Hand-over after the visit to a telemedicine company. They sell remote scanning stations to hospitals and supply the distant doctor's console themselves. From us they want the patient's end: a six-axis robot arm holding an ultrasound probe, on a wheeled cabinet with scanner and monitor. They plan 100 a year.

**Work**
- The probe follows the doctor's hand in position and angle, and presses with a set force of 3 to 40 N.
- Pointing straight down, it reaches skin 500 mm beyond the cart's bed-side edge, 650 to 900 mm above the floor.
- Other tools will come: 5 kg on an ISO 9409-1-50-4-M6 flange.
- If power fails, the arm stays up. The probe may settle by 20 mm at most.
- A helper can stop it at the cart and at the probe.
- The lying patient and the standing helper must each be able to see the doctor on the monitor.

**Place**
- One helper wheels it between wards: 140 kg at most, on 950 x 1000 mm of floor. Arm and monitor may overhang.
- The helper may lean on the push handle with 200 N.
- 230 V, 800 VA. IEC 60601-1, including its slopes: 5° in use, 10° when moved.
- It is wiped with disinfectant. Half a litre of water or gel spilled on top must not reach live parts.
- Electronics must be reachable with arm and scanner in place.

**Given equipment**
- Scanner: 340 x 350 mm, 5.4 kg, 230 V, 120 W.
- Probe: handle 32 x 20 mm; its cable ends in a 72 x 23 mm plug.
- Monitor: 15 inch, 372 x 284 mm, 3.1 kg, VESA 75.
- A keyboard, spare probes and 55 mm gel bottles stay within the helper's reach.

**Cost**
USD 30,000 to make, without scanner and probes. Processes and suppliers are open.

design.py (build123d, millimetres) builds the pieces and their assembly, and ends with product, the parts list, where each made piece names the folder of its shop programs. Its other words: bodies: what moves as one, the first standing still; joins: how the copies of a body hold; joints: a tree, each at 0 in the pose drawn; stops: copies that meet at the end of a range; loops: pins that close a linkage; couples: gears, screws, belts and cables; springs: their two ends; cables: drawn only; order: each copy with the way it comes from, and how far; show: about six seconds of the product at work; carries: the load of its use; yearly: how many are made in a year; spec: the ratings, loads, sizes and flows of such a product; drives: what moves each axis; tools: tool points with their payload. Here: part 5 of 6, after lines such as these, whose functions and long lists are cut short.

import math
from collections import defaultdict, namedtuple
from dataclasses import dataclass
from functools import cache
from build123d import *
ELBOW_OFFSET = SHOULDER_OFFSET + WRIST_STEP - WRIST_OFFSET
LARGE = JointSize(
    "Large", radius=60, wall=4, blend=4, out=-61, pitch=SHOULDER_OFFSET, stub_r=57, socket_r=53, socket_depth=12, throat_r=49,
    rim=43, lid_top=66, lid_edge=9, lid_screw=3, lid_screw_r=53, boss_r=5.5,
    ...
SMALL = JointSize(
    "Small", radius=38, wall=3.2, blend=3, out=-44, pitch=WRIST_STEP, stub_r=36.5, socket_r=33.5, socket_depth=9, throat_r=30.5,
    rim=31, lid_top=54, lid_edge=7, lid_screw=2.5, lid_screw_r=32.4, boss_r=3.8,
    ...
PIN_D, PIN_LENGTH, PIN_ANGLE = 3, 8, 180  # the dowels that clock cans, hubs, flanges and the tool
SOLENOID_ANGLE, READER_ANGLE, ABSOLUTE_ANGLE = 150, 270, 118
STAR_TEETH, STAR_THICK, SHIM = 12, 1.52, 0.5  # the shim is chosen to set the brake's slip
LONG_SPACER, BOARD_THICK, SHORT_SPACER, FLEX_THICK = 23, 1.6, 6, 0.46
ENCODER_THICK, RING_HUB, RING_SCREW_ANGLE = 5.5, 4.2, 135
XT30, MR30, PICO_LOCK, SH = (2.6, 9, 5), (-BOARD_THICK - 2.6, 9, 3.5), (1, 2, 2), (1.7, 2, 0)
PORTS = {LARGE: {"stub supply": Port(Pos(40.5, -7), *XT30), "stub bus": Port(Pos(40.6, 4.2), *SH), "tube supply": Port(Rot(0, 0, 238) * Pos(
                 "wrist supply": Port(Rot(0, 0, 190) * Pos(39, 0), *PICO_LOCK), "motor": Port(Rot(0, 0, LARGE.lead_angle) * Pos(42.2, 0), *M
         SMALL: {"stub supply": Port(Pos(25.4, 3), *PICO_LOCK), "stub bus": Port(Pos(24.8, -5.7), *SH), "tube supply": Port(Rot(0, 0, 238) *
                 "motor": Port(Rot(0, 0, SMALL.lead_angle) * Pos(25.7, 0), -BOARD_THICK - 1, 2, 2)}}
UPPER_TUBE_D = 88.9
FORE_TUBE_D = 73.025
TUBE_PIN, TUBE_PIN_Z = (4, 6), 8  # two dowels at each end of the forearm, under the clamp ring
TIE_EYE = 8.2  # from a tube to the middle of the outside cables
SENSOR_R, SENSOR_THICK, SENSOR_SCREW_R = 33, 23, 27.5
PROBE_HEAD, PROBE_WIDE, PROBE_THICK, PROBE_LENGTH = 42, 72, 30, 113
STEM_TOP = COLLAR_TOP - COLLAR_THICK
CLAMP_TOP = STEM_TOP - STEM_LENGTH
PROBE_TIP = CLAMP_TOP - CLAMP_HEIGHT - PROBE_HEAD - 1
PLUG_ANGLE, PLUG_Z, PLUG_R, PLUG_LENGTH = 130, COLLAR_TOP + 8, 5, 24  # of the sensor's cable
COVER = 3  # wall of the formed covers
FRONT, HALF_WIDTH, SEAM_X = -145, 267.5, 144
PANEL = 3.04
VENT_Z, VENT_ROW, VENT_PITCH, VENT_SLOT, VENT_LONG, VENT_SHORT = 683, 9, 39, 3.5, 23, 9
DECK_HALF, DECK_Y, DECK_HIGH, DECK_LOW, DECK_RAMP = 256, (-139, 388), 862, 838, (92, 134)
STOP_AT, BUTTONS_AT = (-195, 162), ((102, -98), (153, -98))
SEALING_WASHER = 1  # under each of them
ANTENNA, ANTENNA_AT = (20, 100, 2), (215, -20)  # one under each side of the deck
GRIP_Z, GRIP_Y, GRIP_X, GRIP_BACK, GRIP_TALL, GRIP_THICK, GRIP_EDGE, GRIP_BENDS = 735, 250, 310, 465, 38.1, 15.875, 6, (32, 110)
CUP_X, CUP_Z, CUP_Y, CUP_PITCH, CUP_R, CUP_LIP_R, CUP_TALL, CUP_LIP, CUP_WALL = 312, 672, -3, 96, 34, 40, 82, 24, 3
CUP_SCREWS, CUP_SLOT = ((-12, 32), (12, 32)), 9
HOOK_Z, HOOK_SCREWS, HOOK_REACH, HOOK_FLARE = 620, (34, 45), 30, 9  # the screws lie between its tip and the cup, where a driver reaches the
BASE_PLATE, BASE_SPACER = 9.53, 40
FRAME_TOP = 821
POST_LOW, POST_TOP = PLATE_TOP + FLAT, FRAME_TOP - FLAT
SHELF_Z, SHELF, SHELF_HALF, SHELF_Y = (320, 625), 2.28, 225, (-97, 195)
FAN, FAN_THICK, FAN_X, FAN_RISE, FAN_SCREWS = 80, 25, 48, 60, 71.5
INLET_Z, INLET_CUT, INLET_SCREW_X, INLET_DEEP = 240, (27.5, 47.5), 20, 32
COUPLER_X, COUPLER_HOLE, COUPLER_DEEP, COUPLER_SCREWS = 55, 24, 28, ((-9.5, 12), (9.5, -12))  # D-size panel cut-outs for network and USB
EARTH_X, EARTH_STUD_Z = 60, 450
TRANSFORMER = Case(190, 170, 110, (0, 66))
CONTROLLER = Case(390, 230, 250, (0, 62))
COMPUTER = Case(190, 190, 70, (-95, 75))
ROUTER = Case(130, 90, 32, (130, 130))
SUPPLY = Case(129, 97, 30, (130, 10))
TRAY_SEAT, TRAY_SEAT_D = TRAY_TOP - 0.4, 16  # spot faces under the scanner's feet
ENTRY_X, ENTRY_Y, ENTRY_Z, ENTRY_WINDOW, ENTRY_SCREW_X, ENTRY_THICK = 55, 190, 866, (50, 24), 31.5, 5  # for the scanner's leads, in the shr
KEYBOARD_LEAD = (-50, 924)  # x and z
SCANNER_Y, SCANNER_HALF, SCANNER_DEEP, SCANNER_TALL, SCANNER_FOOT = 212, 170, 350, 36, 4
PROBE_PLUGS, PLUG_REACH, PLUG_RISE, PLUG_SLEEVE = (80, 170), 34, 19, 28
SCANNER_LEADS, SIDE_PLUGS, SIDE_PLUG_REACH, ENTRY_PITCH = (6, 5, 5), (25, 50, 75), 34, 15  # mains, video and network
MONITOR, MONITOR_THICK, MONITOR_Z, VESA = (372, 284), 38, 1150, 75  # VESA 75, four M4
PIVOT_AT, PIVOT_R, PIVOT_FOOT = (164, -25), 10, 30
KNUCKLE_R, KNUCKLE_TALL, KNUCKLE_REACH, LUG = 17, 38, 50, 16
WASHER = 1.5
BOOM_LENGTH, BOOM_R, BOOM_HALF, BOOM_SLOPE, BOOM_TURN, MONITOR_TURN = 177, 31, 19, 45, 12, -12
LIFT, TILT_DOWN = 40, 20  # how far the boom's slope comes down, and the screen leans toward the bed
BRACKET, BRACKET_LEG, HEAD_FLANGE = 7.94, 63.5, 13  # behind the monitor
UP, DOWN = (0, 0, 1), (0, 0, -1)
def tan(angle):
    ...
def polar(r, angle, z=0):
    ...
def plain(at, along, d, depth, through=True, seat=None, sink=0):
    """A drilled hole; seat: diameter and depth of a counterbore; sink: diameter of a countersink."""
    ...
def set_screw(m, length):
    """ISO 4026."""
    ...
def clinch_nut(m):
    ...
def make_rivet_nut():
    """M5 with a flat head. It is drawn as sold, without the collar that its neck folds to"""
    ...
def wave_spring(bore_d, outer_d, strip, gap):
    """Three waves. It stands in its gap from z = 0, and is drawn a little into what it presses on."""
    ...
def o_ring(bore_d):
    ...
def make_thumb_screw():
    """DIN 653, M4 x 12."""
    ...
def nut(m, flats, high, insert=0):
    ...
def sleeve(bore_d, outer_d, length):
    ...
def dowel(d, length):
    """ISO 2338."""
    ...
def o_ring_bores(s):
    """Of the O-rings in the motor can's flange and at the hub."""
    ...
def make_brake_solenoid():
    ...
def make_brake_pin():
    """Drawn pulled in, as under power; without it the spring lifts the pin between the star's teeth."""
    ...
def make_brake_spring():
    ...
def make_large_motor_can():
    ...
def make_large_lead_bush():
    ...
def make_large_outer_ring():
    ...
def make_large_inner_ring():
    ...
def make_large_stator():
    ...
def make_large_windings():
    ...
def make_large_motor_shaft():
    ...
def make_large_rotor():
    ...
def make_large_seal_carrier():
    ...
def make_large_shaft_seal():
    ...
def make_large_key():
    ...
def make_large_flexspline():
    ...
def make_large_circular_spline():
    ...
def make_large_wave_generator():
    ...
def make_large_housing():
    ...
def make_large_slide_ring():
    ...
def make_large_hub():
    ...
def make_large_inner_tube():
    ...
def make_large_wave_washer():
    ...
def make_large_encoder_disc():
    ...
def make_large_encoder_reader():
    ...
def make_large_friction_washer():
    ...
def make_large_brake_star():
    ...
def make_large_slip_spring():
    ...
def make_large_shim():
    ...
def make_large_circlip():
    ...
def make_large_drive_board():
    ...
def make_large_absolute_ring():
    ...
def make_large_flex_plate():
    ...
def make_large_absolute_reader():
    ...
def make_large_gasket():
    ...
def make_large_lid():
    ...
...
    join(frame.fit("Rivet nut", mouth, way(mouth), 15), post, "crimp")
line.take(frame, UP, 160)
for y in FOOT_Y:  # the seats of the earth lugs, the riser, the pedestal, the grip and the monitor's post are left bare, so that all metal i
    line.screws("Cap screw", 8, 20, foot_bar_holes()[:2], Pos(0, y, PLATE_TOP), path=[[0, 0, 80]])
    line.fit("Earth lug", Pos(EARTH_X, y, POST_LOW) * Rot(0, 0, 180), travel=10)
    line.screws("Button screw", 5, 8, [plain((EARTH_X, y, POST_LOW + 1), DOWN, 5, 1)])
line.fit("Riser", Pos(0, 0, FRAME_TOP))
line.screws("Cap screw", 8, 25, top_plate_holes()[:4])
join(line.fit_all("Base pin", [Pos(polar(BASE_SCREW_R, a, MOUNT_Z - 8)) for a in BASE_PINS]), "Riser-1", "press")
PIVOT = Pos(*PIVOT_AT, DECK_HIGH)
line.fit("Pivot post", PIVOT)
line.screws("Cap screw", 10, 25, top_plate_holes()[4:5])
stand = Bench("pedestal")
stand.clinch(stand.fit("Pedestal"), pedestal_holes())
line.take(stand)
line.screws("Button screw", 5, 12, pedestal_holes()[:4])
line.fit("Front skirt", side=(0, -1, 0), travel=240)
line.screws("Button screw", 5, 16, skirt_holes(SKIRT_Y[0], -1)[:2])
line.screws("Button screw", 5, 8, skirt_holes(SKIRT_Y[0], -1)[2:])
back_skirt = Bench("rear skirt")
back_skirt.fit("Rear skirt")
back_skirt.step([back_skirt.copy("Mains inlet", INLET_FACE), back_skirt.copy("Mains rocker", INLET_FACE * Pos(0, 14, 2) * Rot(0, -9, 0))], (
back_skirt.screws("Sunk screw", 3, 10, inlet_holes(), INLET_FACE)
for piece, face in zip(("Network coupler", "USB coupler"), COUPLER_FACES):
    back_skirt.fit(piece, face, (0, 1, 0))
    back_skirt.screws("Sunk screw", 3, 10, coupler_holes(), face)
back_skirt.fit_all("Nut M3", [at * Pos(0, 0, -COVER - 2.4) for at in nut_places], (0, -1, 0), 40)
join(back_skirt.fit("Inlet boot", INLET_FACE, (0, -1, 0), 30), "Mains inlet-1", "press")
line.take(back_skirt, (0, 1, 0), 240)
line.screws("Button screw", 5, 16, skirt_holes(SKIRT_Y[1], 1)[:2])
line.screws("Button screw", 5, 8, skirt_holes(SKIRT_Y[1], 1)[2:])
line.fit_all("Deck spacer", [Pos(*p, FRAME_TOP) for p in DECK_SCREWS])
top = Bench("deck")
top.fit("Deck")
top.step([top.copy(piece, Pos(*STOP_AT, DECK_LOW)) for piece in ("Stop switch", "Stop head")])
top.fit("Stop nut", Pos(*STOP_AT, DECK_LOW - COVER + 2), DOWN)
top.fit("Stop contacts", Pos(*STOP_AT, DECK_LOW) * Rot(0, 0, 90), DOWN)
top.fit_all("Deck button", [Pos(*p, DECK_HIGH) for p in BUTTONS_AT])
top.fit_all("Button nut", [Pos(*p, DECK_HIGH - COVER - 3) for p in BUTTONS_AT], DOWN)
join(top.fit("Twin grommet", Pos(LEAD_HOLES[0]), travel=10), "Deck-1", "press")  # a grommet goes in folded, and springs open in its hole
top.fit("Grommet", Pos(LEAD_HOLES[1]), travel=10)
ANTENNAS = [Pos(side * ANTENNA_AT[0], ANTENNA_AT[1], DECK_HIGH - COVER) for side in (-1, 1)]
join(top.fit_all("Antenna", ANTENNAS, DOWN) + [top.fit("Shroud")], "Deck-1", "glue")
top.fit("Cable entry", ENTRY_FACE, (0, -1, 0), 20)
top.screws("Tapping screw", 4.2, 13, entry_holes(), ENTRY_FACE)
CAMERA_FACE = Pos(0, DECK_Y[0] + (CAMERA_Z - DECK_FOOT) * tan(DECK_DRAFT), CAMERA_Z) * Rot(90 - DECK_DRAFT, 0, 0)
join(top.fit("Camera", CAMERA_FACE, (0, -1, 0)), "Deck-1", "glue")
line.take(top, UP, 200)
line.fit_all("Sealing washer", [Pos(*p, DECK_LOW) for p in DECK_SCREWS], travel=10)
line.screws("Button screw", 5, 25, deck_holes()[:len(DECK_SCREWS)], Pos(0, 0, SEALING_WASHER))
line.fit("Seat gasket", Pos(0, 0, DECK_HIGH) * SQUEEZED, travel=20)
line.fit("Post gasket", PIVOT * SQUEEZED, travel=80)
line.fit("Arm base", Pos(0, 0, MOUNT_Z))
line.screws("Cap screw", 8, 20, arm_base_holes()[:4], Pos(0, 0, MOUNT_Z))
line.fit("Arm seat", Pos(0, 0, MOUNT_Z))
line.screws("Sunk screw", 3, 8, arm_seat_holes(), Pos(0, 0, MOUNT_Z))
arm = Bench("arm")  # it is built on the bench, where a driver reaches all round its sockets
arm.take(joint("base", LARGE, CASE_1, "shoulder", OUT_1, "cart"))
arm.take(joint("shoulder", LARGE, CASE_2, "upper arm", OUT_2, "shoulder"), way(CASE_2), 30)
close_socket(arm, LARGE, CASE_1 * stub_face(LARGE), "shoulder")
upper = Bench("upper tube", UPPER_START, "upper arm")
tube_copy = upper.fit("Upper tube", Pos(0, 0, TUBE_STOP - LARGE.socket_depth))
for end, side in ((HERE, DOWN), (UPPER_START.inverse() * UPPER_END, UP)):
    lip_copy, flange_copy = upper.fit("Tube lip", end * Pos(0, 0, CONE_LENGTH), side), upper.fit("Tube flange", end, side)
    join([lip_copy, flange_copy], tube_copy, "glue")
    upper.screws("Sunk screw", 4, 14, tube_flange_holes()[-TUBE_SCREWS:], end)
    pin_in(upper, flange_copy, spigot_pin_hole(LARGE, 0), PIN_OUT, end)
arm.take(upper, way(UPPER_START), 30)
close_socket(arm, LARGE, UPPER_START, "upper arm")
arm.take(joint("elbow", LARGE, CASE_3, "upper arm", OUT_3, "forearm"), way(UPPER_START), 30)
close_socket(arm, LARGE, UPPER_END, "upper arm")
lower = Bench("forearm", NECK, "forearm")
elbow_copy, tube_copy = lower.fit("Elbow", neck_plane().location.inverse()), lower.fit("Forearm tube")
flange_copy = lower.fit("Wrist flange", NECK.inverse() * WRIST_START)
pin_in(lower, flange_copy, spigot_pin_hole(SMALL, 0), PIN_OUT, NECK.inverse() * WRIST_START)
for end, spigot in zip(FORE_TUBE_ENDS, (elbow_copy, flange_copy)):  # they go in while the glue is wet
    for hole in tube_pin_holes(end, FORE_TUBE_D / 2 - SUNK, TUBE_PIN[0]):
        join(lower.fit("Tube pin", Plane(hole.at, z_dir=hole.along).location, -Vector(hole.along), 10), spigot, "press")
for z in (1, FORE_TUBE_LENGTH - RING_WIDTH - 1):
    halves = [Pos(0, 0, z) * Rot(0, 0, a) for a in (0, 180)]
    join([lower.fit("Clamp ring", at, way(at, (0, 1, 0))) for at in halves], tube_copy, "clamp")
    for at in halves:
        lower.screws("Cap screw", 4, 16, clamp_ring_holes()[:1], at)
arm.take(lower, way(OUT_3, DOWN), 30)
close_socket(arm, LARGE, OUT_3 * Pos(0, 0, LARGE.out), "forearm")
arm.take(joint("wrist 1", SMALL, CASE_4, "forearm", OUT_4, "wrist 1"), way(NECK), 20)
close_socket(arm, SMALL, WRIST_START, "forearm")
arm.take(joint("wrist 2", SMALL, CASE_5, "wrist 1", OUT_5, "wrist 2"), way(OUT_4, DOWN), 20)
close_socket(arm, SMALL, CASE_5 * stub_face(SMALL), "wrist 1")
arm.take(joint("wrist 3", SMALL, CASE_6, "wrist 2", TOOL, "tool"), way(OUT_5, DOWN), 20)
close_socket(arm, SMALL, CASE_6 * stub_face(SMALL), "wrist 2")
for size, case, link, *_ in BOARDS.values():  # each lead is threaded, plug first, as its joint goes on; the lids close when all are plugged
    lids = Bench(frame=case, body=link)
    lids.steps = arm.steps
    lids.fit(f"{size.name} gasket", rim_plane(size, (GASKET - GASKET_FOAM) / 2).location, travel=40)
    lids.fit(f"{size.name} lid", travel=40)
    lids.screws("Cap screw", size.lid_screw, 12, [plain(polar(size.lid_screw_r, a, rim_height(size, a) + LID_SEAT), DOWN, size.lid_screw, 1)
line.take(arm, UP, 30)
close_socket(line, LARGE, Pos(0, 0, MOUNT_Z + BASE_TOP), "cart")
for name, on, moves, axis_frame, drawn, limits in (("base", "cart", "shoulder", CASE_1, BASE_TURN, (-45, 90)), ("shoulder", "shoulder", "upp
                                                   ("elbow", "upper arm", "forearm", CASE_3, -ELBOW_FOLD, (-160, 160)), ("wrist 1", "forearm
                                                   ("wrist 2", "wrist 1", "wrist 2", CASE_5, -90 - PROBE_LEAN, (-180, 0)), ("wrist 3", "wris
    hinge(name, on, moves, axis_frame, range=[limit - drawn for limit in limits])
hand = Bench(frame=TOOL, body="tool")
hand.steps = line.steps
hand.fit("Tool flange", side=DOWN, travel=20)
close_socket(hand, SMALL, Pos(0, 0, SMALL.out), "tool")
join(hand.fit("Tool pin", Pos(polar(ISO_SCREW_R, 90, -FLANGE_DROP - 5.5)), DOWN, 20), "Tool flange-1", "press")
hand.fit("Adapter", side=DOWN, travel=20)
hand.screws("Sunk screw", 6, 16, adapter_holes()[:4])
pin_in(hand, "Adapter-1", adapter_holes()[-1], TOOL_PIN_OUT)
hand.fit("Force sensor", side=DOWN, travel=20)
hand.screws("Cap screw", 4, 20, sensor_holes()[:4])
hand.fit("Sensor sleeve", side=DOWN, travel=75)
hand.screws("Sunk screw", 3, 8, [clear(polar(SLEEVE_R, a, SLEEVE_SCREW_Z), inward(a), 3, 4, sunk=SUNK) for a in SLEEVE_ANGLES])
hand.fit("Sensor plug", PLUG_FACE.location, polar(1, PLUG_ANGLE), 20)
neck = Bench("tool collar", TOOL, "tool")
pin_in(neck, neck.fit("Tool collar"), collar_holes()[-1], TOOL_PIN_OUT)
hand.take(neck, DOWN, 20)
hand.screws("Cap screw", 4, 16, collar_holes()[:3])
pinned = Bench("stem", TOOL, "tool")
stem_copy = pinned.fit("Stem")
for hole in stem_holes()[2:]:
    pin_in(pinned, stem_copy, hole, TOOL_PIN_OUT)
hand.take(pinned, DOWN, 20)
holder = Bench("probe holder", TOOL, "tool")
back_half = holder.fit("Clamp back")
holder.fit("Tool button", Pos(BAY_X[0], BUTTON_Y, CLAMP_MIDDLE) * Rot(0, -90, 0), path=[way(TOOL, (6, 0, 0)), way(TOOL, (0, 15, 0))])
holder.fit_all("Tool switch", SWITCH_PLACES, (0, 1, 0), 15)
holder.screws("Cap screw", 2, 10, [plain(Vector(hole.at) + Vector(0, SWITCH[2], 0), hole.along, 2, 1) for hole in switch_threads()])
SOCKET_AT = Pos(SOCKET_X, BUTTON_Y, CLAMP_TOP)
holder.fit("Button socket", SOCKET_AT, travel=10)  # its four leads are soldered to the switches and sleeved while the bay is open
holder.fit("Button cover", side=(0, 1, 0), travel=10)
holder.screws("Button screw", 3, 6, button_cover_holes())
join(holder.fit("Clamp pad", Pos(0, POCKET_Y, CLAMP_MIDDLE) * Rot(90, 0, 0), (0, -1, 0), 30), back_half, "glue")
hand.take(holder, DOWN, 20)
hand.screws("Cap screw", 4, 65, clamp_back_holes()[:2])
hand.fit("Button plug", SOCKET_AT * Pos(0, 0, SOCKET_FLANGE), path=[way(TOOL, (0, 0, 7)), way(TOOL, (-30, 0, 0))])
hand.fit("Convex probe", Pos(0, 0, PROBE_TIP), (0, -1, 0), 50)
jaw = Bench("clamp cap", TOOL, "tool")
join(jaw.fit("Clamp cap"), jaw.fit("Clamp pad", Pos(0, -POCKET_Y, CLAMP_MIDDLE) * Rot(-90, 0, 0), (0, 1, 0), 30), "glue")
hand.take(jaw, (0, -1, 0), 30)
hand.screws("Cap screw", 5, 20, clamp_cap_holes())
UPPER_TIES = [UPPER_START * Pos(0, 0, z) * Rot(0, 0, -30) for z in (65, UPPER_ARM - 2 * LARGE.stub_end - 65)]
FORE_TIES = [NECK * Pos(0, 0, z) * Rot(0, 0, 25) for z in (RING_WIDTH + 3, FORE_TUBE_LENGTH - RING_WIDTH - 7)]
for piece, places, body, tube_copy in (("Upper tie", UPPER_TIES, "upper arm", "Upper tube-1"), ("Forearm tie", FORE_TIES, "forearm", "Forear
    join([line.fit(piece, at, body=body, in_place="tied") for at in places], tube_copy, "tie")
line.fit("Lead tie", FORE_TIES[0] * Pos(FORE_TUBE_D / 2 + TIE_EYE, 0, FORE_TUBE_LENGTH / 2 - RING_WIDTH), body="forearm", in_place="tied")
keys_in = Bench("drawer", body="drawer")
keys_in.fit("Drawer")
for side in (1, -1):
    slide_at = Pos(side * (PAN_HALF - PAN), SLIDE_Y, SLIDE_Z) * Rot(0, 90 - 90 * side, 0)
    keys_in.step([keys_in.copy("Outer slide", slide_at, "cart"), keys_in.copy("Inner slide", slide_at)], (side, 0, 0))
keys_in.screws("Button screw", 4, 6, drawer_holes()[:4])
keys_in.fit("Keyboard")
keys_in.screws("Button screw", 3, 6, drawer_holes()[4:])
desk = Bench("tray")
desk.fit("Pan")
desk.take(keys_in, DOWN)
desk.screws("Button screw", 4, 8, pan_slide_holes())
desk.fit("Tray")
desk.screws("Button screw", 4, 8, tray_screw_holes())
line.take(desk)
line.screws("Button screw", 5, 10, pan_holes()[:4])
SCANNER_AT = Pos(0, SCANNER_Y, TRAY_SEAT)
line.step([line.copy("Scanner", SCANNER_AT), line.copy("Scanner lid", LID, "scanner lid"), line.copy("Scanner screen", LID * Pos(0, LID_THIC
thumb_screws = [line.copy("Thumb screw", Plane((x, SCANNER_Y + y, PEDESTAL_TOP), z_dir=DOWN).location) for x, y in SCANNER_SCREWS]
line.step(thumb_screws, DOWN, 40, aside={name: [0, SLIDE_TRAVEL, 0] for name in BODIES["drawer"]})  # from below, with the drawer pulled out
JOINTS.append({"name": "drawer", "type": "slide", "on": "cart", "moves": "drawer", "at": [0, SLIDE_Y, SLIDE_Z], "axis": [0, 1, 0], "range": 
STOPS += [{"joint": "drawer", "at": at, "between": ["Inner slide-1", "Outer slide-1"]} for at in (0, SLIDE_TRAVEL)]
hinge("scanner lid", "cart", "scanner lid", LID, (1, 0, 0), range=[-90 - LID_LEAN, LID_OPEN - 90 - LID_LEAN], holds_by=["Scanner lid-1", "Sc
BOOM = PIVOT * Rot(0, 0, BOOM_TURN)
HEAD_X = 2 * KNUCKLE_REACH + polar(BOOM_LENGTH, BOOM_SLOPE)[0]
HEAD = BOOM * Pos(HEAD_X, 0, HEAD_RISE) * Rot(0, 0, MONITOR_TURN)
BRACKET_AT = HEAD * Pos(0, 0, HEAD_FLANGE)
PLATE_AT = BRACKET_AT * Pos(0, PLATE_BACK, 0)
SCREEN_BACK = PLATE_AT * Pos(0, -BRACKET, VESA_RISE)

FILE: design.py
def friction_pivot(knuckle, pin_body):
    """Shim, wave spring, cap and screw (with threadlocker) in a knuckle's recess, at the end of its pin."""
    seat, side = knuckle * Pos(0, 0, KNUCKLE_TALL - KNUCKLE_SEAT + SHIM), way(knuckle)
    washer = line.fit("Pivot shim", seat * Pos(0, 0, -SHIM), side, 15, pin_body)
    line.fit("Pivot spring", seat, side, 15, pin_body)
    line.fit("Pivot cap", seat * Pos(0, 0, PIVOT_WAVE), side, 15, pin_body)
    line.screws("Button screw", 6, 12, [plain((0, 0, PIVOT_WAVE + 2.5), DOWN, 6, 1)], seat, pin_body)
    return washer


join(line.fit("Pivot foot", PIVOT, travel=80), "Pivot post-1", "glue")
line.fit("Thrust washer", PIVOT * Pos(0, 0, PIVOT_FOOT))
KNUCKLES = (BOOM * Pos(0, 0, PIVOT_FOOT + WASHER), BOOM * Pos(HEAD_X, 0, HEAD_RISE - WASHER) * Rot(0, 180, 0))
UPRIGHT = BOOM * Pos(0, 0, PIVOT_FOOT + WASHER) * Rot(90, 0, 0)  # the lower knuckle's side view
SLOPE, LINK_AT = (UPRIGHT * Pos(p) * Rot(0, 0, BOOM_SLOPE) for p in (AXLE, EARS[0]))
FAR_HALF, DUCT = SLOPE * Pos(BOOM_LENGTH, 0, 0) * Rot(0, 180, 0), SLOPE * Pos(BOOM_LENGTH / 2, -BOOM_R, 0)
GAS_LINE = AXLE + Vector(polar(GAS_ANCHOR, BOOM_SLOPE)) - EARS[1]
GAS_FOOT = UPRIGHT * Pos(EARS[1]) * Rot(0, 0, math.degrees(math.atan2(GAS_LINE.Y, GAS_LINE.X)))
GAS_HEAD = GAS_FOOT * Pos(GAS_LINE.length, 0, 0) * Rot(0, 0, 180)
NEAR, FAR = way(SLOPE), way(SLOPE, DOWN)

# A strap holds the gas spring 7 mm short until both halves are on, and is then cut and drawn out.
link = Bench("link", LINK_AT, "link")
join(link.fit("Boom link"), link.fit_all("Link bush", [Pos(x, 0, -LINK_BUSH[1] / 2) for x in (0, BOOM_LENGTH)], travel=10), "press")
lift = Bench("lift", body="boom")
lift.take(link)
for name, at, x, side in zip(("lower knuckle", "upper knuckle"), KNUCKLES, (0, BOOM_LENGTH), (-1, 1)):
    end = Bench(name, SLOPE * Pos(x, 0, 0), name)
    knuckle = end.fit("Knuckle", end.frame.inverse() * at)
    join([end.fit("Axle bush", Pos(0, 0, -AXLE_BUSH[1] / 2), travel=20), end.fit("Boom pin", Pos(polar(side * STOP_REACH, -LIFT / 2, -BOOM_PIN / 2)), travel=30)], knuckle, "press")
    lift.take(end, way(SLOPE, (side, 0, 0)), 40)
    join(lift.fit("Link pin", LINK_AT * Pos(x, 0, -LUG / 2), NEAR, 20, name), knuckle, "press")
lift.step([lift.copy("Gas rod", GAS_FOOT, "gas rod"), lift.copy("Gas tube", GAS_HEAD, "gas tube")], way(GAS_FOOT, (0, -1, 0)), 40)
join(lift.fit("Link pin", GAS_FOOT * Pos(0, 0, -LUG / 2), NEAR, 20, "lower knuckle"), "Knuckle-1", "press")
lift.fit("Boom pin", GAS_HEAD * Pos(0, 0, -BOOM_PIN / 2), NEAR, 30)
lift.fit_all("Boom axle", [SLOPE, FAR_HALF], NEAR, 30)
for half, side in ((SLOPE, NEAR), (FAR_HALF, FAR)):
    lift.fit("Gas spacer", half * Pos((half.inverse() * GAS_HEAD).position) * Pos(0, 0, CHEEK - GAS_SPACER - 0.2), side, 15)
    lift.fit_all("Lift washer", [half * Pos(x, 0, LUG / 2) for x in (0, BOOM_LENGTH)], side, 15)
    lift.fit("Lift spring", half * Pos(0, 0, CHEEK), side, 15)
    lift.fit("Boom half", half, side, 30)
    lift.screws("White screw", 6, 12, boom_holes()[:2], half)
lift.fit("Boom cover", DUCT, way(SLOPE, (0, -1, 0)), 20)
lift.screws("Cap screw", 3, 10, duct_holes(), DUCT)
line.take(lift)
hinge("boom", "cart", "lower knuckle", BOOM, holds_by=[friction_pivot(KNUCKLES[0], "cart"), "Knuckle-1"], range=[-87, 72])
# The monitor asks 5.4 N m of the lift at the top and 7.6 at the bottom, 110 lower; the gas spring gives 5.5 and 7.3, and the two disc springs' friction holds 1.5 either way.
hinge("lift", "lower knuckle", "boom", SLOPE, holds_by=["Lift washer-1", "Knuckle-1"], range=[-LIFT, 0])
STOPS += [{"joint": "lift", "at": at, "between": ["Boom pin-1", "Boom half-1"]} for at in (-LIFT, 0)]
hinge("upper axle", "boom", "upper knuckle", SLOPE * Pos(BOOM_LENGTH, 0, 0))
hinge("link", "lower knuckle", "link", LINK_AT)
hinge("gas eye", "lower knuckle", "gas rod", GAS_FOOT)
JOINTS.append({"name": "gas spring", "type": "slide", "on": "gas rod", "moves": "gas tube", "at": point(GAS_FOOT), "axis": way(GAS_FOOT, (1, 0, 0))})
LOOPS += [{"between": pair, "at": point(at), "axis": NEAR} for pair, at in ((["link", "upper knuckle"], LINK_AT * Pos(BOOM_LENGTH, 0, 0)), (["gas tube", "boom"], GAS_HEAD))]
line.fit("Thrust washer", HEAD * Pos(0, 0, -WASHER), body="monitor head")
line.fit("Head pin", HEAD, body="monitor head")
hinge("monitor", "upper knuckle", "monitor head", HEAD, holds_by=[friction_pivot(KNUCKLES[1], "monitor head"), "Knuckle-2"], range=[-17, 221])
CORNER = BRACKET_AT * Pos(0, KNUCKLE_R, 0) * Rot(0, 0, 180)
line.fit("Monitor bracket", CORNER, body="monitor head")
line.screws("Button screw", 4, 16, bracket_holes()[:2], CORNER, "monitor head")
FLAT_LEAF = BRACKET_AT * Plane((0, TILT_Y, BRACKET), x_dir=(0, -1, 0), z_dir=UP).location
UPRIGHT_LEAF = PLATE_AT * Plane((0, 0, TILT_Z), x_dir=UP, z_dir=(0, 1, 0)).location
tilt = Bench("tilt head", body="monitor")
tilt.fit("Monitor plate", PLATE_AT)
leaves = tilt.step([tilt.copy("Fixed leaf", FLAT_LEAF, "monitor head"), tilt.copy("Moving leaf", UPRIGHT_LEAF)], way(HEAD, (0, 1, 0)), 20)
tilt.screws("Sunk screw", 6, 14, leaf_holes(1), UPRIGHT_LEAF)
line.take(tilt)
line.screws("Sunk screw", 6, 14, leaf_holes(-1), FLAT_LEAF, "monitor head")
line.step([line.copy("Monitor", SCREEN_BACK, "monitor"), line.copy("Monitor screen", SCREEN_BACK * Pos(0, 3.5 - MONITOR_THICK, 4), "monitor")], way(HEAD, (0, -1, 0)), 20)
line.screws("Button screw", 4, 14, monitor_plate_holes()[:4], PLATE_AT, "monitor")
hinge("monitor tilt", "monitor head", "monitor", BRACKET_AT * Pos(0, TILT_Y, TILT_Z), (-1, 0, 0), holds_by=leaves, range=[-TILT_DOWN, 55])
STOPS += [{"joint": "monitor tilt", "at": at, "between": ["Monitor plate-1", "Monitor bracket-1"]} for at in JOINTS[-1]["range"]]

# ---------------------------------------------------------------- shelves and covers, which go on last and so come off with arm, tray, monitor and grip in place
for piece, z, holes, cases in (("Lower shelf", SHELF_Z[0], lower_shelf_holes(), [("Controller", CONTROLLER)]),
                               ("Upper shelf", SHELF_Z[1], upper_shelf_holes(), [("Computer", COMPUTER), ("Router", ROUTER), ("Power supply", SUPPLY)])):
    rack = Bench(piece.lower())
    rack.clinch(rack.fit(piece, Pos(0, 0, z)), holes, Pos(0, 0, z))
    for name, case in cases:
        mount_case(rack, name, case, z + SHELF, 10)
    line.take(rack, path=[[0, 0, 6], [-540, 0, 0]])
    line.screws("Button screw", 5, 10, shelf_holes([]), Pos(0, 0, z))
FAN_FACE = Plane.XZ.location * Pos(0, SHELF_Z[0] + FAN_RISE, -SHELF_Y[0])
line.fit_all("Fan", [FAN_FACE * Pos(side * FAN_X, 0) for side in (-1, 1)], (0, -1, 0))  # they blow inward
intake, INTAKE = Bench("fan duct"), FAN_FACE * Pos(0, 0, FAN_THICK)
join(intake.fit("Fan duct", INTAKE), intake.fit("Duct gasket", INTAKE * Pos(0, 0, FAN_DUCT_DEEP), (0, -1, 0), 10), "glue")  # drawn as cut; the panel squeezes it by a third
line.take(intake, (0, -1, 0))
line.screws("Cap screw", 4, 35, fan_duct_holes(), INTAKE)
SPEAKER_FACE = Plane.XZ.location * Pos(0, VENT_Z, -SHELF_Y[0])
line.fit("Speaker", SPEAKER_FACE, (0, -1, 0), 80)
line.screws("Button screw", 4, 8, speaker_holes(), SPEAKER_FACE)
handle = Bench("grip")
handle.fit("Grip", Pos(0, 0, GRIP_Z))
for piece in ("Right filler", "Left filler"):
    handle.fit(piece, side=(0, 1, 0), travel=20)
handle.screws("Tapping screw", 4.2, 25, filler_screw_holes(), Pos(0, 0, GRIP_Z))
line.take(handle, (0, 1, 0), 240)
for side in (-1, 1):  # from the bed's side, over the upper shelf
    line.screws("Cap screw", 8, 25, grip_beam_holes(), grip_beam_place(side))
CUPS = {}
for side, piece in ((1, "Right cover"), (-1, "Left cover")):
    flank, outward, turn = Bench(piece.lower()), (side, 0, 0), Rot(0, 0, 90 - 90 * side)
    cover = flank.fit(piece)
    join(flank.fit("Pocket", pocket_face(side) * turn, wall_way(side), 30), cover, "glue")
    for y in cup_places(side):
        cup_at = Pos(side * CUP_X, y, CUP_Z) * turn
        CUPS[side, y] = flank.fit("Cup", cup_at, outward)
        flank.screws("Tapping screw", 4.2, 13, [plain((HALF_WIDTH - COVER - CUP_X, dy, dz), (1, 0, 0), 4.2, 1) for dy, dz in CUP_SCREWS], cup_at)
        join(flank.fit("Cup liner", cup_at, travel=30), CUPS[side, y], "glue")
    line.take(flank, outward, 160)
    line.screws("Button screw", 5, 8, side_front_holes(side))
    line.screws("White screw", 5, 10, side_tab_holes(side))
    hook_at = Pos(side * HALF_WIDTH, CUP_Y, HOOK_Z) * turn
    line.fit("Hook", hook_at, path=[[side, 0, 0], [0, 0, -30], [60 * side, 0, 0]])
    line.screws("Button screw", 4, 12, hook_holes(), hook_at)
line.fit("Rear cover", BACK, path=[[0, 45, -12.5], [0, 0, -65], [0, 250, 0]])  # it goes in under the grip
line.screws("White screw", 5, 10, rear_cover_holes(), BACK)
front_panel, STUD = Bench("front panel"), Plane((0, FRONT, EARTH_STUD_Z), x_dir=(1, 0, 0), z_dir=(0, 1, 0)).location
join(front_panel.fit("Front panel"), front_panel.fit("Earth stud", STUD, (0, -1, 0), 15), "press")
front_panel.fit("Earth lug", STUD * Pos(0, 0, PANEL), (0, 1, 0), 15)
front_panel.fit("Nut M5", STUD * Pos(0, 0, PANEL + 1), (0, 1, 0), 15)
line.take(front_panel, (0, -1, 0))
line.screws("Button screw", 5, 8, panel_holes()[:4])
for y in cup_places(1)[1:]:
    join(line.fit("Gel bottle", Pos(CUP_X, y, CUP_Z + CUP_WALL), travel=110), CUPS[1, y], "rests")
SPARE = Pos(-CUP_X, CUP_Y, CUP_Z + CUP_WALL + 106) * Rot(180, 0, 0)
join(line.fit("Linear probe", SPARE, travel=110), CUPS[-1, CUP_Y], "rests")

# ================================================================ cables
BLACK, GREY, RED, PALE, YELLOW, EARTH = "black rubber", "#8a8d92 rubber", "#b3261e rubber", "#d9d8d2 rubber", "#d8c92e rubber", "#7fae2f rubber"
PLUG_INSET = 4.5  # of the absolute encoder's upright socket
WIRE, PHASE, BUS = {LARGE: 2.2, SMALL: 1.5}, {LARGE: 2, SMALL: 1.5}, 1.7  # 1.5 and 0.5 mm2; 1 and 0.5 mm2; three twisted cores of 0.08 mm2
LANES_TURN = 35  # how the three leads lie at the top of an inner tube


def run(body, frame, *points):
    return [(body, (frame * Pos(*p)).position) for p in points]


def cart(*points):
    return run("cart", HERE, *points)


def cable(d, finish, corners, bend=None):
    """Laid through these corners, each rounded to the bend's radius or as far as its legs allow."""
    p = [corner for _, corner in corners]
    ways = [(b - a).normalized() for a, b in zip(p, p[1:])]
    wanted = [0, *((bend or 3.3 * d) * tan(a.get_angle(b) / 2) for a, b in zip(ways, ways[1:])), 0]
    share = [min(1, (p[k + 1] - p[k]).length / max(wanted[k] + wanted[k + 1], 1e-9)) for k in range(len(ways))]
    spots = [(corners[0][0], p[0], ways[0])]
    for k in range(1, len(ways)):
        reach = wanted[k] * min(share[k - 1], share[k])
        ends = [(p[k] - ways[k - 1] * reach, ways[k - 1]), (p[k] + ways[k] * reach, ways[k])] if reach > d / 2 else [(p[k], (ways[k - 1] + ways[k]).normalized())]
        spots += [(corners[k][0], *end) for end in ends]
    spots.append((corners[-1][0], p[-1], ways[-1]))
    spots = [spot for k, spot in enumerate(spots) if k in (0, len(spots) - 1) or min((spot[1] - spots[j][1]).length for j in (k - 1, -1)) > d / 2]
    CABLES.append({"d": d, "finish": finish, "through": [[body, [round(v, 2) for v in at], [round(v, 3) for v in along]] for body, at, along in spots]})


def from_port(s, port, pin, d):
    """From a pin of a board's socket, straight out through its plug, to the corner of the first bend."""
    mouth, rise, plug, pitch = PORTS[s][port]
    return [tuple((mouth * Pos(x, pin * pitch, s.board_top + rise)).position) for x in (0, plug + 3.3 * d)]


def to_board_edge(s, start):
    """A thin lead from a point inside the joint, up past the board's edge and into the socket there."""
    r, z = max(s.board_r - 1, s.can_r) + 5, s.board_top + SH[0]
    return [start, (r, start[1], start[2]), (r, start[1], z), (s.board_r - 1, start[1], z)]

def stub_leg(name, lead, pin, y, d):
    """From a joint's board out through its stub."""
    s, case, link, *_ = BOARDS[name]
    mouth = s.stub_end - (s.out - s.hub_foot)
    return run(link, case, *from_port(s, f"stub {lead}", pin, d), (mouth - 3.3 * d, y, 0), (mouth + 2, y, 0))


def tube_leg(name, lead, pin, y, d, beyond, port="tube"):
    """From a joint's board over its encoder and down its inner tube, twisting until the leads lie along the Y of the frame beyond."""
    s, case, link, _, next_link = BOARDS[name]
    top, (across_x, across_y, _) = s.encoder_low + ENCODER_THICK, way(case.inverse() * beyond, (0, 1, 0))
    twist, plug = (math.degrees(math.atan2(-across_x, across_y)) - LANES_TURN + 180) % 360 - 180, from_port(s, f"{port if lead == 'supply' else 'tube'} {lead}", pin, d)
    high = max(top + 1.5 * d, plug[1][2] + 6.6 * d)
    over = run(link, case, *plug, (*plug[1][:2], high)) + run(link, case * Rot(0, 0, LANES_TURN), (0, y, high))
    return over + [spot for k in range(4) for spot in run(link if k < 2 else next_link, case * Rot(0, 0, LANES_TURN + twist * k / 3), (0, y, top - 15 + (s.hub_foot + 24 - top) * k / 3))]


for size, case, link, *_ in BOARDS.values():
    d, plug_r = PHASE[size], size.board_r - PLUG_INSET
    for k, colour in enumerate((RED, BLACK, GREY)):
        (y, z, _), (mouth, corner) = polar(0.58 * d, 210 - 120 * k), from_port(size, "motor", k - 1, d)
        leaving = [(x, y, size.lead_z + z) for x in (size.stator_r - 2, math.hypot(*corner[:2]))]
        cable(d, colour, run(link, case * Rot(0, 0, size.lead_angle), *leaving) + run(link, case, corner, mouth))
    z = size.encoder_low + ENCODER_THICK / 2
    for y, core, pair in ((-0.75, RED, BLACK), (0.75, BLACK, GREY)):  # the brake's two cores; each encoder's supply pair and signal pair
        cable(0.8, core, run(link, case * Rot(0, 0, SOLENOID_ANGLE), *to_board_edge(size, (size.pin_r + 5.25, y, size.can_top + 7))))
        cable(1.4, pair, run(link, case * Rot(0, 0, READER_ANGLE), *to_board_edge(size, (size.pin_r + 3.5, y, size.can_top + 5))))
        cable(1.4, pair, run(link, case * Rot(0, 0, ABSOLUTE_ANGLE), (size.tube_r + 11.5, y, z), (plug_r, y, z), (plug_r, y, size.board_top + 2)))


TRUNK_Y, UNDER_PLATE = 212, 770  # behind the shelves, and over the upper shelf's units
TRANSFORMER_BACK, CONTROLLER_BACK = (case.at[1] + case.deep / 2 for case in (TRANSFORMER, CONTROLLER))
COMPUTER_TOP, ROUTER_TOP, SUPPLY_TOP = (SHELF_Z[1] + SHELF + case.tall for case in (COMPUTER, ROUTER, SUPPLY))

# 48 V and 0 V on one plug, the bus and the brakes' line on another, from board to board
for k, colour, lead, pin in ((-1, RED, "supply", 0.5), (0, BLACK, "supply", -0.5), (1, GREY, "bus", 0)):
    thick, thin = (WIRE[size] if pin else BUS for size in (LARGE, SMALL))
    wide, narrow = k * (WIRE[LARGE] + 0.1), k * (BUS + 0.1)
    feed = cart((wide, 0, UNDER_PLATE), (wide, TRUNK_Y, UNDER_PLATE), (wide, TRUNK_Y, 540), (wide, CONTROLLER_BACK, 540))
    cable(thick, colour, (tube_leg("base", lead, pin, wide, thick, Rot(0, 0, -90)) + feed)[::-1])
    cable(thick, colour, stub_leg("base", lead, pin, wide, thick) + tube_leg("shoulder", lead, pin, wide, thick, CASE_1)[::-1])
    cable(thick, colour, stub_leg("shoulder", lead, pin, wide, thick) + stub_leg("elbow", lead, pin, -wide, thick)[::-1])
    cable(thin, colour, tube_leg("elbow", lead, pin, narrow, thin, OUT_3, "wrist") + run("forearm", OUT_3, (0, narrow, -95), (26, narrow, -ELBOW_OFFSET)) + stub_leg("wrist 1", lead, pin, narrow, thin)[::-1])
    cable(thin, colour, tube_leg("wrist 1", lead, pin, narrow, thin, CASE_5) + stub_leg("wrist 2", lead, pin, narrow, thin)[::-1])
    cable(thin, colour, tube_leg("wrist 2", lead, pin, narrow, thin, CASE_6) + stub_leg("wrist 3", lead, pin, narrow, thin)[::-1])


def up_the_back(x, y, low, high):
    return cart((x, y, low), (x, TRUNK_Y, low), (x, TRUNK_Y, high))


def to_scanner(k, *loop):
    """Up inside the pedestal, out through the shroud's cable entry, along the deck, and by this loop to the scanner's right side."""
    x, inside, outside, y, z = ENTRY_X + k * ENTRY_PITCH, ENTRY_Y + 36, ENTRY_Y - 40 + 13 * k, SCANNER_Y + SIDE_PLUGS[k + 1], TRAY_SEAT + PLUG_RISE
    return cart((x, inside, 805), (x, inside, ENTRY_Z), (x, outside, ENTRY_Z), (150, outside + 5, DECK_LOW + 6), *loop[:-1], (loop[-1], y, z), (SCANNER_HALF + SIDE_PLUG_REACH, y, z))


def through_deck(x, y, z):
    """Straight down through a grommet."""
    return cart((x, y, z + 3), (x, y, z - COVER - 3))


def between_lids(d, finish, a, b, high):
    cable(d, finish, cart(a, (*a[:2], high), (*b[:2], high), b))


# mains
inlet_back, lug = SKIRT_Y[1] + COVER - INLET_DEEP, (EARTH_X - 14, POST_LOW + 2.5)
(live_z, live_d), (earth_z, earth_d) = INLET_LEADS
cable(live_d, BLACK, cart((0, inlet_back, INLET_Z + live_z), (0, 200, INLET_Z + live_z), (0, TRANSFORMER_BACK, INLET_Z + 5)))
cable(earth_d, EARTH, cart((0, inlet_back, INLET_Z + earth_z), (0, 215, INLET_Z + earth_z), (5, 215, 185), (15, FOOT_Y[1], lug[1]), (lug[0], FOOT_Y[1], lug[1])))
y = FRONT + PANEL + 2.5  # the front panel's earth lead is long enough to stand the panel aside
slack = [(45, y, EARTH_STUD_Z), (60, -128, 530), (0, -124, 590), (-60, -124, 530), (0, -110, EARTH_STUD_Z)]
cable(3.5, EARTH, cart((14, y, EARTH_STUD_Z), *slack, (0, -110, 300), (-40, FOOT_Y[0], 205), (0, FOOT_Y[0], lug[1]), (lug[0], FOOT_Y[0], lug[1])))
cable(7, BLACK, up_the_back(-70, TRANSFORMER_BACK, 225, 400) + cart((-70, CONTROLLER_BACK, 400)))
cable(6, BLACK, up_the_back(70, TRANSFORMER_BACK, 225, 720) + cart((80, 40, 720), (80, 40, SUPPLY_TOP)))
cable(SCANNER_LEADS[0], BLACK, up_the_back(36, TRANSFORMER_BACK, 225, 745) + to_scanner(-1, (215, 150, 860), (262, 185, 935), 255), bend=30)

# 12 V
between_lids(4, BLACK, (80, -10, SUPPLY_TOP), (-20, 10, COMPUTER_TOP), 725)
between_lids(3.5, BLACK, (170, 45, SUPPLY_TOP), (170, 100, ROUTER_TOP), 685)
for side in (-1, 1):
    x, y, front = side * FAN_X, SHELF_Y[0] - 12, SUPPLY.at[1] - SUPPLY.deep / 2
    cable(3, BLACK, cart((84 + 4 * side, front, 645), (84 + 4 * side, -70, 645), (84 + 4 * side, -70, 740), (84 + 4 * side, y, 740), (84 + 4 * side, y, 520), (x, y, 470), (x, y, SHELF_Z[0] + FAN_RISE + FAN / 2)))

# data, sound and the stop circuit
cable(SCANNER_LEADS[1], BLACK, cart((-40, 150, COMPUTER_TOP), (-40, 150, 785), (ENTRY_X, 226, 785)) + to_scanner(0, (265, 160, 843), (375, 180, 915), 335), bend=70)
cable(SCANNER_LEADS[2], YELLOW, cart((90, 160, ROUTER_TOP), (90, 160, 787), (ENTRY_X + ENTRY_PITCH, 226, 787)) + to_scanner(1, (255, 190, 850), (315, 232, 785), (415, 235, 780), (445, 250, 885), 345), bend=70)
coupler_back = SKIRT_Y[1] + COVER - COUPLER_DEEP
cable(5, GREY, up_the_back(COUPLER_X, coupler_back, INLET_Z, 710) + cart((130, 165, 710), (130, 165, ROUTER_TOP)))
cable(4, BLACK, up_the_back(-COUPLER_X, coupler_back, INLET_Z, 735) + cart((-65, 130, 735), (-65, 130, COMPUTER_TOP)))
for side, antenna in zip((-1, 1), ANTENNAS):  # coaxial
    x, end = 45 * side, (155 + 10 * side, 120)
    cable(2.8, BLACK, run("cart", antenna, (0, 0, -ANTENNA[2]), (0, 0, -14)) + cart((150 * side, 50, 845), (x, 96, 845), (x, 96, 795 + 4 * side), (*end, 795 + 4 * side), (*end, ROUTER_TOP)))
between_lids(5, GREY, (-20, 110, COMPUTER_TOP), (90, 110, ROUTER_TOP), 735)
cable(5, GREY, up_the_back(45, CONTROLLER_BACK, 540, 700) + cart((110, 150, 700), (110, 150, ROUTER_TOP)))
cable(3, BLACK, cart((-15, COMPUTER.at[1] - COMPUTER.deep / 2, VENT_Z), (-15, SHELF_Y[0] + 31, VENT_Z)))
cable(3.5, BLACK, run("cart", CAMERA_FACE, (0, 0, 0), (0, 0, -28)) + cart((0, -103, 790), (-40, 10, 750), (-40, 10, COMPUTER_TOP)))
x, z = KEYBOARD_LEAD
cable(3.5, BLACK, cart((x, 160, COMPUTER_TOP), (x, 160, 775), (x, 240, 775), (x, 240, 660), (x, 268, 660), (x, 268, z), (x, 308, z))
      + run("drawer", HERE, (x, 335, z), (x, 352, 912), (x, 434, 912)))  # the loop gives the drawer its travel
cable(5, GREY, up_the_back(-95, CONTROLLER_BACK, 540, 730) + cart((-110, STOP_AT[1], 799), (STOP_AT[0] + STOP_BLOCK / 2, STOP_AT[1], 799)))
for k, (x, y) in enumerate(BUTTONS_AT):
    lane = 20 + 8 * k
    cable(2.5, BLACK, cart((x, y, DECK_HIGH - 22), (x, y, 831.5), (70 - 8 * k, -104, 831.5), (70 - 8 * k, -104, 785), (lane, -40, 780), (lane, TRUNK_Y, 780), (lane, TRUNK_Y, 555), (lane, CONTROLLER_BACK, 555)))

# The monitor's video and 12 V leads run in the boom's cover. A loop at the head and one on the deck give the swivels, the lift and the tilt their whole ranges.
for k, (lane, end) in enumerate(((-2.4, (-20, 70, COMPUTER_TOP)), (2.4, (120, 45, SUPPLY_TOP)))):
    hole, mouth, low = (LEAD_HOLES[0][0], LEAD_HOLES[0][1] + TWIN_LEADS[1 - k]), DUCT_LENGTH / 2 + 4, (DUCT_WALL - DUCT_DEEP) / 2
    head_loop = run("monitor", SCREEN_BACK, (5 * lane, -8, -114), (5 * lane, -8, -150)) + run("upper knuckle", HEAD, (45 + 3 * lane, -45, -68), (75 + 2 * lane, 15, -55), (25, 55 + 2 * lane, -52), (-25, 0, -55 - lane))
    in_cover = run("boom", DUCT, *[(x, low, lane + z) for x, z in ((mouth, 0), (DUCT_SCREW[0], -4.3), (-DUCT_SCREW[0], 4.3), (-mouth, 0))])
    deck_loop = run("lower knuckle", BOOM, (52, -lane, 6)) + run("cart", PIVOT, (25 + 2 * lane, 42, 4), (-25 + 2 * lane, 55, 4), (-25 + 2 * lane, 105 - 2 * lane, 12))
    cable(4.5, BLACK, head_loop + in_cover + deck_loop + cart((*hole, 890)) + through_deck(*hole, DECK_HIGH)
          + cart((*hole, 841), (60 + 15 * k, 102, 839), (60 + 15 * k, 102, 755 - 10 * k), (*end[:2], 740), end), bend=25)


def along_arm(y):
    """Through the ties' eyes, from the wrist to the shoulder: one run for the forearm, one for the upper arm."""
    fore, upper = FORE_TUBE_D / 2 + TIE_EYE, UPPER_TUBE_D / 2 + TIE_EYE
    return (run("forearm", FORE_TIES[1], (fore, y, 38)) + run("forearm", FORE_TIES[0], (fore, y, -24)),
            run("upper arm", UPPER_TIES[1], (upper, y, 22)) + run("upper arm", UPPER_TIES[0], (upper, y, -18)))


# The probe's cable and the sensor's run outside, with slack at wrist and elbow. From the upper arm's last tie each hangs in a service loop, for base and shoulder.
fore_run, upper_run = along_arm(2.6)
relief, plug = PROBE_TIP + PROBE_LENGTH, (-SCANNER_HALF - PLUG_REACH - PLUG_SLEEVE, PROBE_PLUGS[0], PLUG_RISE)
cable(6.5, PALE, run("tool", TOOL, (0, 0, relief), (0, 0, relief + 21), (-15, -75, relief + 21)) + run("wrist 2", CASE_6, (125, 65, -150), (155, -5, -150), (62, -57, -80)) + run("forearm", CASE_4, (-25, 52, -18)) + fore_run
      + run("forearm", OUT_3, (20, 84, -66)) + run("upper arm", CASE_3, (-42, -72, -45), (30, -140, -5), (75, -88, 55)) + upper_run + run("upper arm", CASE_2, (60, 30, 90))
      + cart((-270, -10, 930), (-295, 130, 825), (-315, 290, 845), (-325, SCANNER_Y + plug[1], TRAY_SEAT + plug[2])) + run("cart", SCANNER_AT, plug), bend=60)
fore_run, upper_run = along_arm(-3.6)
hole = LEAD_HOLES[1][:2]
cable(5, BLACK, run("tool", TOOL, polar(SENSOR_R + PLUG_LENGTH, PLUG_ANGLE, PLUG_Z), polar(72, PLUG_ANGLE, PLUG_Z), polar(115, PLUG_ANGLE - 10, PLUG_Z - 55)) + run("forearm", CASE_4, (-15, -135, 50), (25, -75, 60), (-10, 55, 92), (15, 70, 5)) + fore_run
      + run("forearm", OUT_3, (5, 62, -135)) + run("upper arm", CASE_3, (-30, -85, -85), (35, -128, -25), (70, -85, 45)) + upper_run + run("upper arm", CASE_2, (65, 62, 58))
      + cart((-235, 20, 975), (-225, 85, 866), (-160, -10, 866), (-100, 45, 867), (-90, 115, 880), (*hole, 880)) + through_deck(*LEAD_HOLES[1]) + cart((*hole, 790), (-78, TRUNK_Y, 720), (-78, TRUNK_Y, 555), (-78, CONTROLLER_BACK, 555)), bend=70)
branch = [polar(SENSOR_R + 14, PLUG_ANGLE, z) for z in (STEM_TOP - 5, PLUG_Z - PLUG_R)]  # slack, so that it puts no force on the sensor
cable(2.4, BLACK, run("tool", TOOL * SOCKET_AT * Pos(0, 0, SOCKET_FLANGE), (0, 0, BUTTON_PLUG), (0, 0, BUTTON_PLUG + 8)) + run("tool", TOOL, *branch))
tags = sorted(((at * Pos(k * SWITCH_PINS[0], SWITCH_FOOT - SWITCH_PINS[1] + 0.8, 0)).position for at in SWITCH_PLACES for k in (-1, 1)), key=lambda tag: -tag.Z)
for k, tag in enumerate(tags):  # each switch's common and break contact
    y, lane, z = BUTTON_Y + 0.9 * (k - 1.5), BUTTON_Y + 1.7 + 0.9 * k, CLAMP_MIDDLE + BAY_HALF - 2
    cable(0.7, (RED, BLACK)[k % 2], run("tool", TOOL, (SOCKET_X, y, CLAMP_TOP - SOCKET_THREAD), (SOCKET_X, y, z), (tag.X, lane, z), (tag.X, lane, tag.Z), (tag.X, tag.Y + 0.6, tag.Z)))
plug = (plug[0], PROBE_PLUGS[1], plug[2])
cable(6.5, PALE, run("cart", SPARE, (0, 0, PROBE_LENGTH), (0, 0, 330)) + cart((-305, 130, 330), (-290, 330, 450), (-280, SCANNER_Y + plug[1], TRAY_SEAT + plug[2])) + run("cart", SCANNER_AT, plug), bend=80)

def copies(name, piece):
    return [at * piece for at in PLACES[name]]


if __name__ == "__main__":
    assembly = Compound(children=[
        *copies("Base plate", make_base_plate()),  # Base plate
        *copies("Castor stem", make_castor_stem()),  # Castor stem
        *copies("Castor fork", make_castor_fork()),  # Castor fork
        *copies("Castor wheels", make_castor_wheels()),  # Castor wheels
        *copies("Castor nut", nut(12, 18, 10.8, 3.6)),  # Castor nut
        *copies("Transformer", make_transformer()),  # Transformer
        *copies("Plinth spacer", sleeve(5.3, 12, BASE_SPACER)),  # Plinth spacer
        *copies("Plinth", make_plinth()),  # Plinth
        *copies("Skirt angle", make_skirt_angle()),  # Skirt angle
        *copies("Clinch nut M5", clinch_nut(5)),  # Clinch nut M5
        *copies("Top plate", make_top_plate()),  # Top plate
        *copies("Post", make_post()),  # Post
        *copies("Foot bar", make_foot_bar()),  # Foot bar
        *copies("Rail", make_rail()),  # Rail
        *copies("Strap", make_strap()),  # Strap
        *copies("Grip beam", make_grip_beam()),  # Grip beam
        *copies("Low stay", make_low_stay()),  # Low stay
        *copies("Top stay", make_top_stay()),  # Top stay
        *copies("Rivet nut", make_rivet_nut()),  # Rivet nut
        *copies("Earth lug", make_earth_lug()),  # Earth lug
        *copies("Riser", make_riser()),  # Riser
        *copies("Base pin", dowel(8, 16)),  # Base pin
        *copies("Pivot post", make_pivot_post()),  # Pivot post
        *copies("Pedestal", make_pedestal()),  # Pedestal
        *copies("Front skirt", make_front_skirt()),  # Front skirt
        *copies("Rear skirt", make_rear_skirt()),  # Rear skirt
        *copies("Mains inlet", make_mains_inlet()),  # Mains inlet
        *copies("Mains rocker", make_mains_rocker()),  # Mains rocker
        *copies("Inlet boot", make_inlet_boot()),  # Inlet boot
        *copies("Network coupler", make_network_coupler()),  # Network coupler
        *copies("USB coupler", make_usb_coupler()),  # USB coupler
        *copies("Nut M3", nut(3, 5.5, 2.4)),  # Nut M3
        *copies("Deck spacer", sleeve(5.3, 12, DECK_LOW - COVER - FRAME_TOP)),  # Deck spacer
        *copies("Deck", make_deck()),  # Deck
        *copies("Stop switch", make_stop_switch()),  # Stop switch
        *copies("Stop head", make_stop_head()),  # Stop head
        *copies("Stop nut", make_stop_nut()),  # Stop nut
        *copies("Stop contacts", make_stop_contacts()),  # Stop contacts
        *copies("Deck button", make_deck_button()),  # Deck button
        *copies("Button nut", make_button_nut()),  # Button nut
        *copies("Twin grommet", make_twin_grommet()),  # Twin grommet
        *copies("Grommet", make_grommet()),  # Grommet
        *copies("Camera", make_camera()),  # Camera
        *copies("Antenna", make_antenna()),  # Antenna
        *copies("Shroud", make_shroud()),  # Shroud
        *copies("Cable entry", make_cable_entry()),  # Cable entry
        *copies("Sealing washer", sleeve(5.3, 10, SEALING_WASHER)),  # Sealing washer
        *copies("Seat gasket", make_seat_gasket()),  # Seat gasket
        *copies("Post gasket", make_post_gasket()),  # Post gasket
        *copies("Arm base", make_arm_base()),  # Arm base
        *copies("Arm seat", make_arm_seat()),  # Arm seat
        *copies("Large motor can", make_large_motor_can()),  # Large motor can
        *copies("Large lead bush", make_large_lead_bush()),  # Large lead bush
        *copies("Large outer ring", make_large_outer_ring()),  # Large outer ring
        *copies("Large inner ring", make_large_inner_ring()),  # Large inner ring
        *copies("Large stator", make_large_stator()),  # Large stator
        *copies("Large windings", make_large_windings()),  # Large windings
        *copies("Large motor shaft", make_large_motor_shaft()),  # Large motor shaft
        *copies("Large rotor", make_large_rotor()),  # Large rotor
        *copies("Large seal carrier", make_large_seal_carrier()),  # Large seal carrier
        *copies("Large shaft seal", make_large_shaft_seal()),  # Large shaft seal
        *copies("Large carrier O-ring", o_ring(o_ring_bores(LARGE)[0])),  # Large carrier O-ring
        *copies("Large hub O-ring", o_ring(o_ring_bores(LARGE)[1])),  # Large hub O-ring
        *copies("Large key", make_large_key()),  # Large key
        *copies("Large flexspline", make_large_flexspline()),  # Large flexspline
        *copies("Large circular spline", make_large_circular_spline()),  # Large circular spline
        *copies("Large wave generator", make_large_wave_generator()),  # Large wave generator
        *copies("Dowel", dowel(PIN_D, PIN_LENGTH)),  # Dowel
        *copies("Large housing", make_large_housing()),  # Large housing
        *copies("Large slide ring", make_large_slide_ring()),  # Large slide ring
        *copies("Large hub", make_large_hub()),  # Large hub
        *copies("Large inner tube", make_large_inner_tube()),  # Large inner tube
        *copies("Large wave washer", make_large_wave_washer()),  # Large wave washer
        *copies("Large encoder disc", make_large_encoder_disc()),  # Large encoder disc
        *copies("Large encoder reader", make_large_encoder_reader()),  # Large encoder reader
        *copies("Brake solenoid", make_brake_solenoid()),  # Brake solenoid
        *copies("Brake pin", make_brake_pin()),  # Brake pin
        *copies("Brake spring", make_brake_spring()),  # Brake spring
        *copies("Large friction washer", make_large_friction_washer()),  # Large friction washer
        *copies("Large brake star", make_large_brake_star()),  # Large brake star
        *copies("Large slip spring", make_large_slip_spring()),  # Large slip spring
        *copies("Large shim", make_large_shim()),  # Large shim
        *copies("Large circlip", make_large_circlip()),  # Large circlip
        *copies("Long spacer", sleeve(2.7, 4.5, LONG_SPACER)),  # Long spacer
        *copies("Large drive board", make_large_drive_board()),  # Large drive board
        *copies("Short spacer", sleeve(2.7, 4.5, SHORT_SPACER)),  # Short spacer
        *copies("Large absolute ring", make_large_absolute_ring()),  # Large absolute ring
        *copies("Set screw", set_screw(2, 3)),  # Set screw
        *copies("Large flex plate", make_large_flex_plate()),  # Large flex plate
        *copies("Large absolute reader", make_large_absolute_reader()),  # Large absolute reader
        *copies("Large gasket", make_large_gasket()),  # Large gasket
        *copies("Large lid", make_large_lid()),  # Large lid
        *copies("Large band", make_large_band()),  # Large band
        *copies("Upper tube", make_upper_tube()),  # Upper tube
        *copies("Tube lip", make_tube_lip()),  # Tube lip
        *copies("Tube flange", make_tube_flange()),  # Tube flange
        *copies("Elbow", make_elbow()),  # Elbow
        *copies("Forearm tube", make_forearm_tube()),  # Forearm tube
        *copies("Wrist flange", make_wrist_flange()),  # Wrist flange
        *copies("Tube pin", dowel(*TUBE_PIN)),  # Tube pin
        *copies("Clamp ring", make_clamp_ring()),  # Clamp ring
        *copies("Small motor can", make_small_motor_can()),  # Small motor can
        *copies("Small lead bush", make_small_lead_bush()),  # Small lead bush
        *copies("Small outer ring", make_small_outer_ring()),  # Small outer ring
        *copies("Small inner ring", make_small_inner_ring()),  # Small inner ring
        *copies("Small stator", make_small_stator()),  # Small stator
        *copies("Small windings", make_small_windings()),  # Small windings
        *copies("Small motor shaft", make_small_motor_shaft()),  # Small motor shaft
        *copies("Small rotor", make_small_rotor()),  # Small rotor
        *copies("Small seal carrier", make_small_seal_carrier()),  # Small seal carrier
        *copies("Small shaft seal", make_small_shaft_seal()),  # Small shaft seal

        *copies("Small carrier O-ring", o_ring(o_ring_bores(SMALL)[0])),  # Small carrier O-ring
        *copies("Small hub O-ring", o_ring(o_ring_bores(SMALL)[1])),  # Small hub O-ring
        *copies("Small key", make_small_key()),  # Small key
        *copies("Small flexspline", make_small_flexspline()),  # Small flexspline
        *copies("Small circular spline", make_small_circular_spline()),  # Small circular spline
        *copies("Small wave generator", make_small_wave_generator()),  # Small wave generator
        *copies("Small housing", make_small_housing()),  # Small housing
        *copies("Small slide ring", make_small_slide_ring()),  # Small slide ring
        *copies("Small hub", make_small_hub()),  # Small hub
        *copies("Small inner tube", make_small_inner_tube()),  # Small inner tube
        *copies("Small wave washer", make_small_wave_washer()),  # Small wave washer
        *copies("Small encoder disc", make_small_encoder_disc()),  # Small encoder disc
        *copies("Small encoder reader", make_small_encoder_reader()),  # Small encoder reader
        *copies("Small friction washer", make_small_friction_washer()),  # Small friction washer
        *copies("Small brake star", make_small_brake_star()),  # Small brake star
        *copies("Small slip spring", make_small_slip_spring()),  # Small slip spring
        *copies("Small shim", make_small_shim()),  # Small shim
        *copies("Small circlip", make_small_circlip()),  # Small circlip
        *copies("Small drive board", make_small_drive_board()),  # Small drive board
        *copies("Small absolute ring", make_small_absolute_ring()),  # Small absolute ring
        *copies("Small flex plate", make_small_flex_plate()),  # Small flex plate
        *copies("Small absolute reader", make_small_absolute_reader()),  # Small absolute reader
        *copies("Small gasket", make_small_gasket()),  # Small gasket
        *copies("Small lid", make_small_lid()),  # Small lid
        *copies("Small band", make_small_band()),  # Small band
        *copies("Tool flange", make_tool_flange()),  # Tool flange
        *copies("Tool pin", dowel(6, 12)),  # Tool pin
        *copies("Adapter", make_adapter()),  # Adapter
        *copies("Force sensor", make_force_sensor()),  # Force sensor
        *copies("Sensor sleeve", make_sensor_sleeve()),  # Sensor sleeve
        *copies("Sensor plug", make_sensor_plug()),  # Sensor plug
        *copies("Tool collar", make_tool_collar()),  # Tool collar
        *copies("Stem", make_stem()),  # Stem
        *copies("Clamp back", make_clamp_back()),  # Clamp back
        *copies("Tool button", make_tool_button()),  # Tool button
        *copies("Tool switch", make_tool_switch()),  # Tool switch
        *copies("Button socket", make_button_socket()),  # Button socket
        *copies("Button cover", make_button_cover()),  # Button cover
        *copies("Button plug", make_button_plug()),  # Button plug
        *copies("Clamp pad", make_clamp_pad()),  # Clamp pad
        *copies("Convex probe", make_convex_probe()),  # Convex probe
        *copies("Clamp cap", make_clamp_cap()),  # Clamp cap
        *copies("Upper tie", make_upper_tie()),  # Upper tie
        *copies("Forearm tie", make_forearm_tie()),  # Forearm tie
        *copies("Lead tie", make_lead_tie()),  # Lead tie
        *copies("Drawer", make_drawer()),  # Drawer
        *copies("Outer slide", make_outer_slide()),  # Outer slide
        *copies("Inner slide", make_inner_slide()),  # Inner slide
        *copies("Keyboard", make_keyboard()),  # Keyboard
        *copies("Pan", make_pan()),  # Pan
        *copies("Tray", make_tray()),  # Tray
        *copies("Scanner", make_scanner()),  # Scanner
        *copies("Scanner lid", make_scanner_lid()),  # Scanner lid
        *copies("Scanner screen", make_scanner_screen()),  # Scanner screen
        *copies("Thumb screw", make_thumb_screw()),  # Thumb screw
        *copies("Pivot foot", make_pivot_foot()),  # Pivot foot
        *copies("Thrust washer", sleeve(20.2, 33, WASHER)),  # Thrust washer
        *copies("Boom half", make_boom_half()),  # Boom half
        *copies("Knuckle", make_knuckle()),  # Knuckle
        *copies("Boom pin", dowel(LIFT_PIN, BOOM_PIN)),  # Boom pin
        *copies("Boom link", make_boom_link()),  # Boom link
        *copies("Link bush", sleeve(LIFT_PIN + 0.03, *LINK_BUSH)),  # Link bush
        *copies("Link pin", dowel(LIFT_PIN, LUG)),  # Link pin
        *copies("Axle bush", sleeve(AXLE_D + 0.02, *AXLE_BUSH)),  # Axle bush
        *copies("Boom axle", make_boom_axle()),  # Boom axle
        *copies("Lift washer", sleeve(*DISC_SPRING[:2], WASHER)),  # Lift washer
        *copies("Lift spring", disc_spring()),  # Lift spring
        *copies("Gas rod", make_gas_rod()),  # Gas rod
        *copies("Gas tube", make_gas_tube()),  # Gas tube
        *copies("Gas spacer", sleeve(6.2, 10, GAS_SPACER)),  # Gas spacer
        *copies("Boom cover", make_boom_cover()),  # Boom cover
        *copies("Pivot shim", sleeve(20.1, 28, SHIM)),  # Pivot shim
        *copies("Pivot spring", wave_spring(20.4, 28, 0.8, PIVOT_WAVE)),  # Pivot spring
        *copies("Pivot cap", sleeve(6.4, 28, 2.5)),  # Pivot cap
        *copies("Head pin", make_head_pin()),  # Head pin
        *copies("Monitor bracket", make_monitor_bracket()),  # Monitor bracket
        *copies("Fixed leaf", make_fixed_leaf()),  # Fixed leaf
        *copies("Moving leaf", make_moving_leaf()),  # Moving leaf
        *copies("Monitor plate", make_monitor_plate()),  # Monitor plate
        *copies("Monitor", make_monitor()),  # Monitor
        *copies("Monitor screen", make_monitor_screen()),  # Monitor screen
        *copies("Lower shelf", make_lower_shelf()),  # Lower shelf
        *copies("Clinch nut M4", clinch_nut(4)),  # Clinch nut M4
        *copies("Controller", make_controller()),  # Controller
        *copies("Upper shelf", make_upper_shelf()),  # Upper shelf
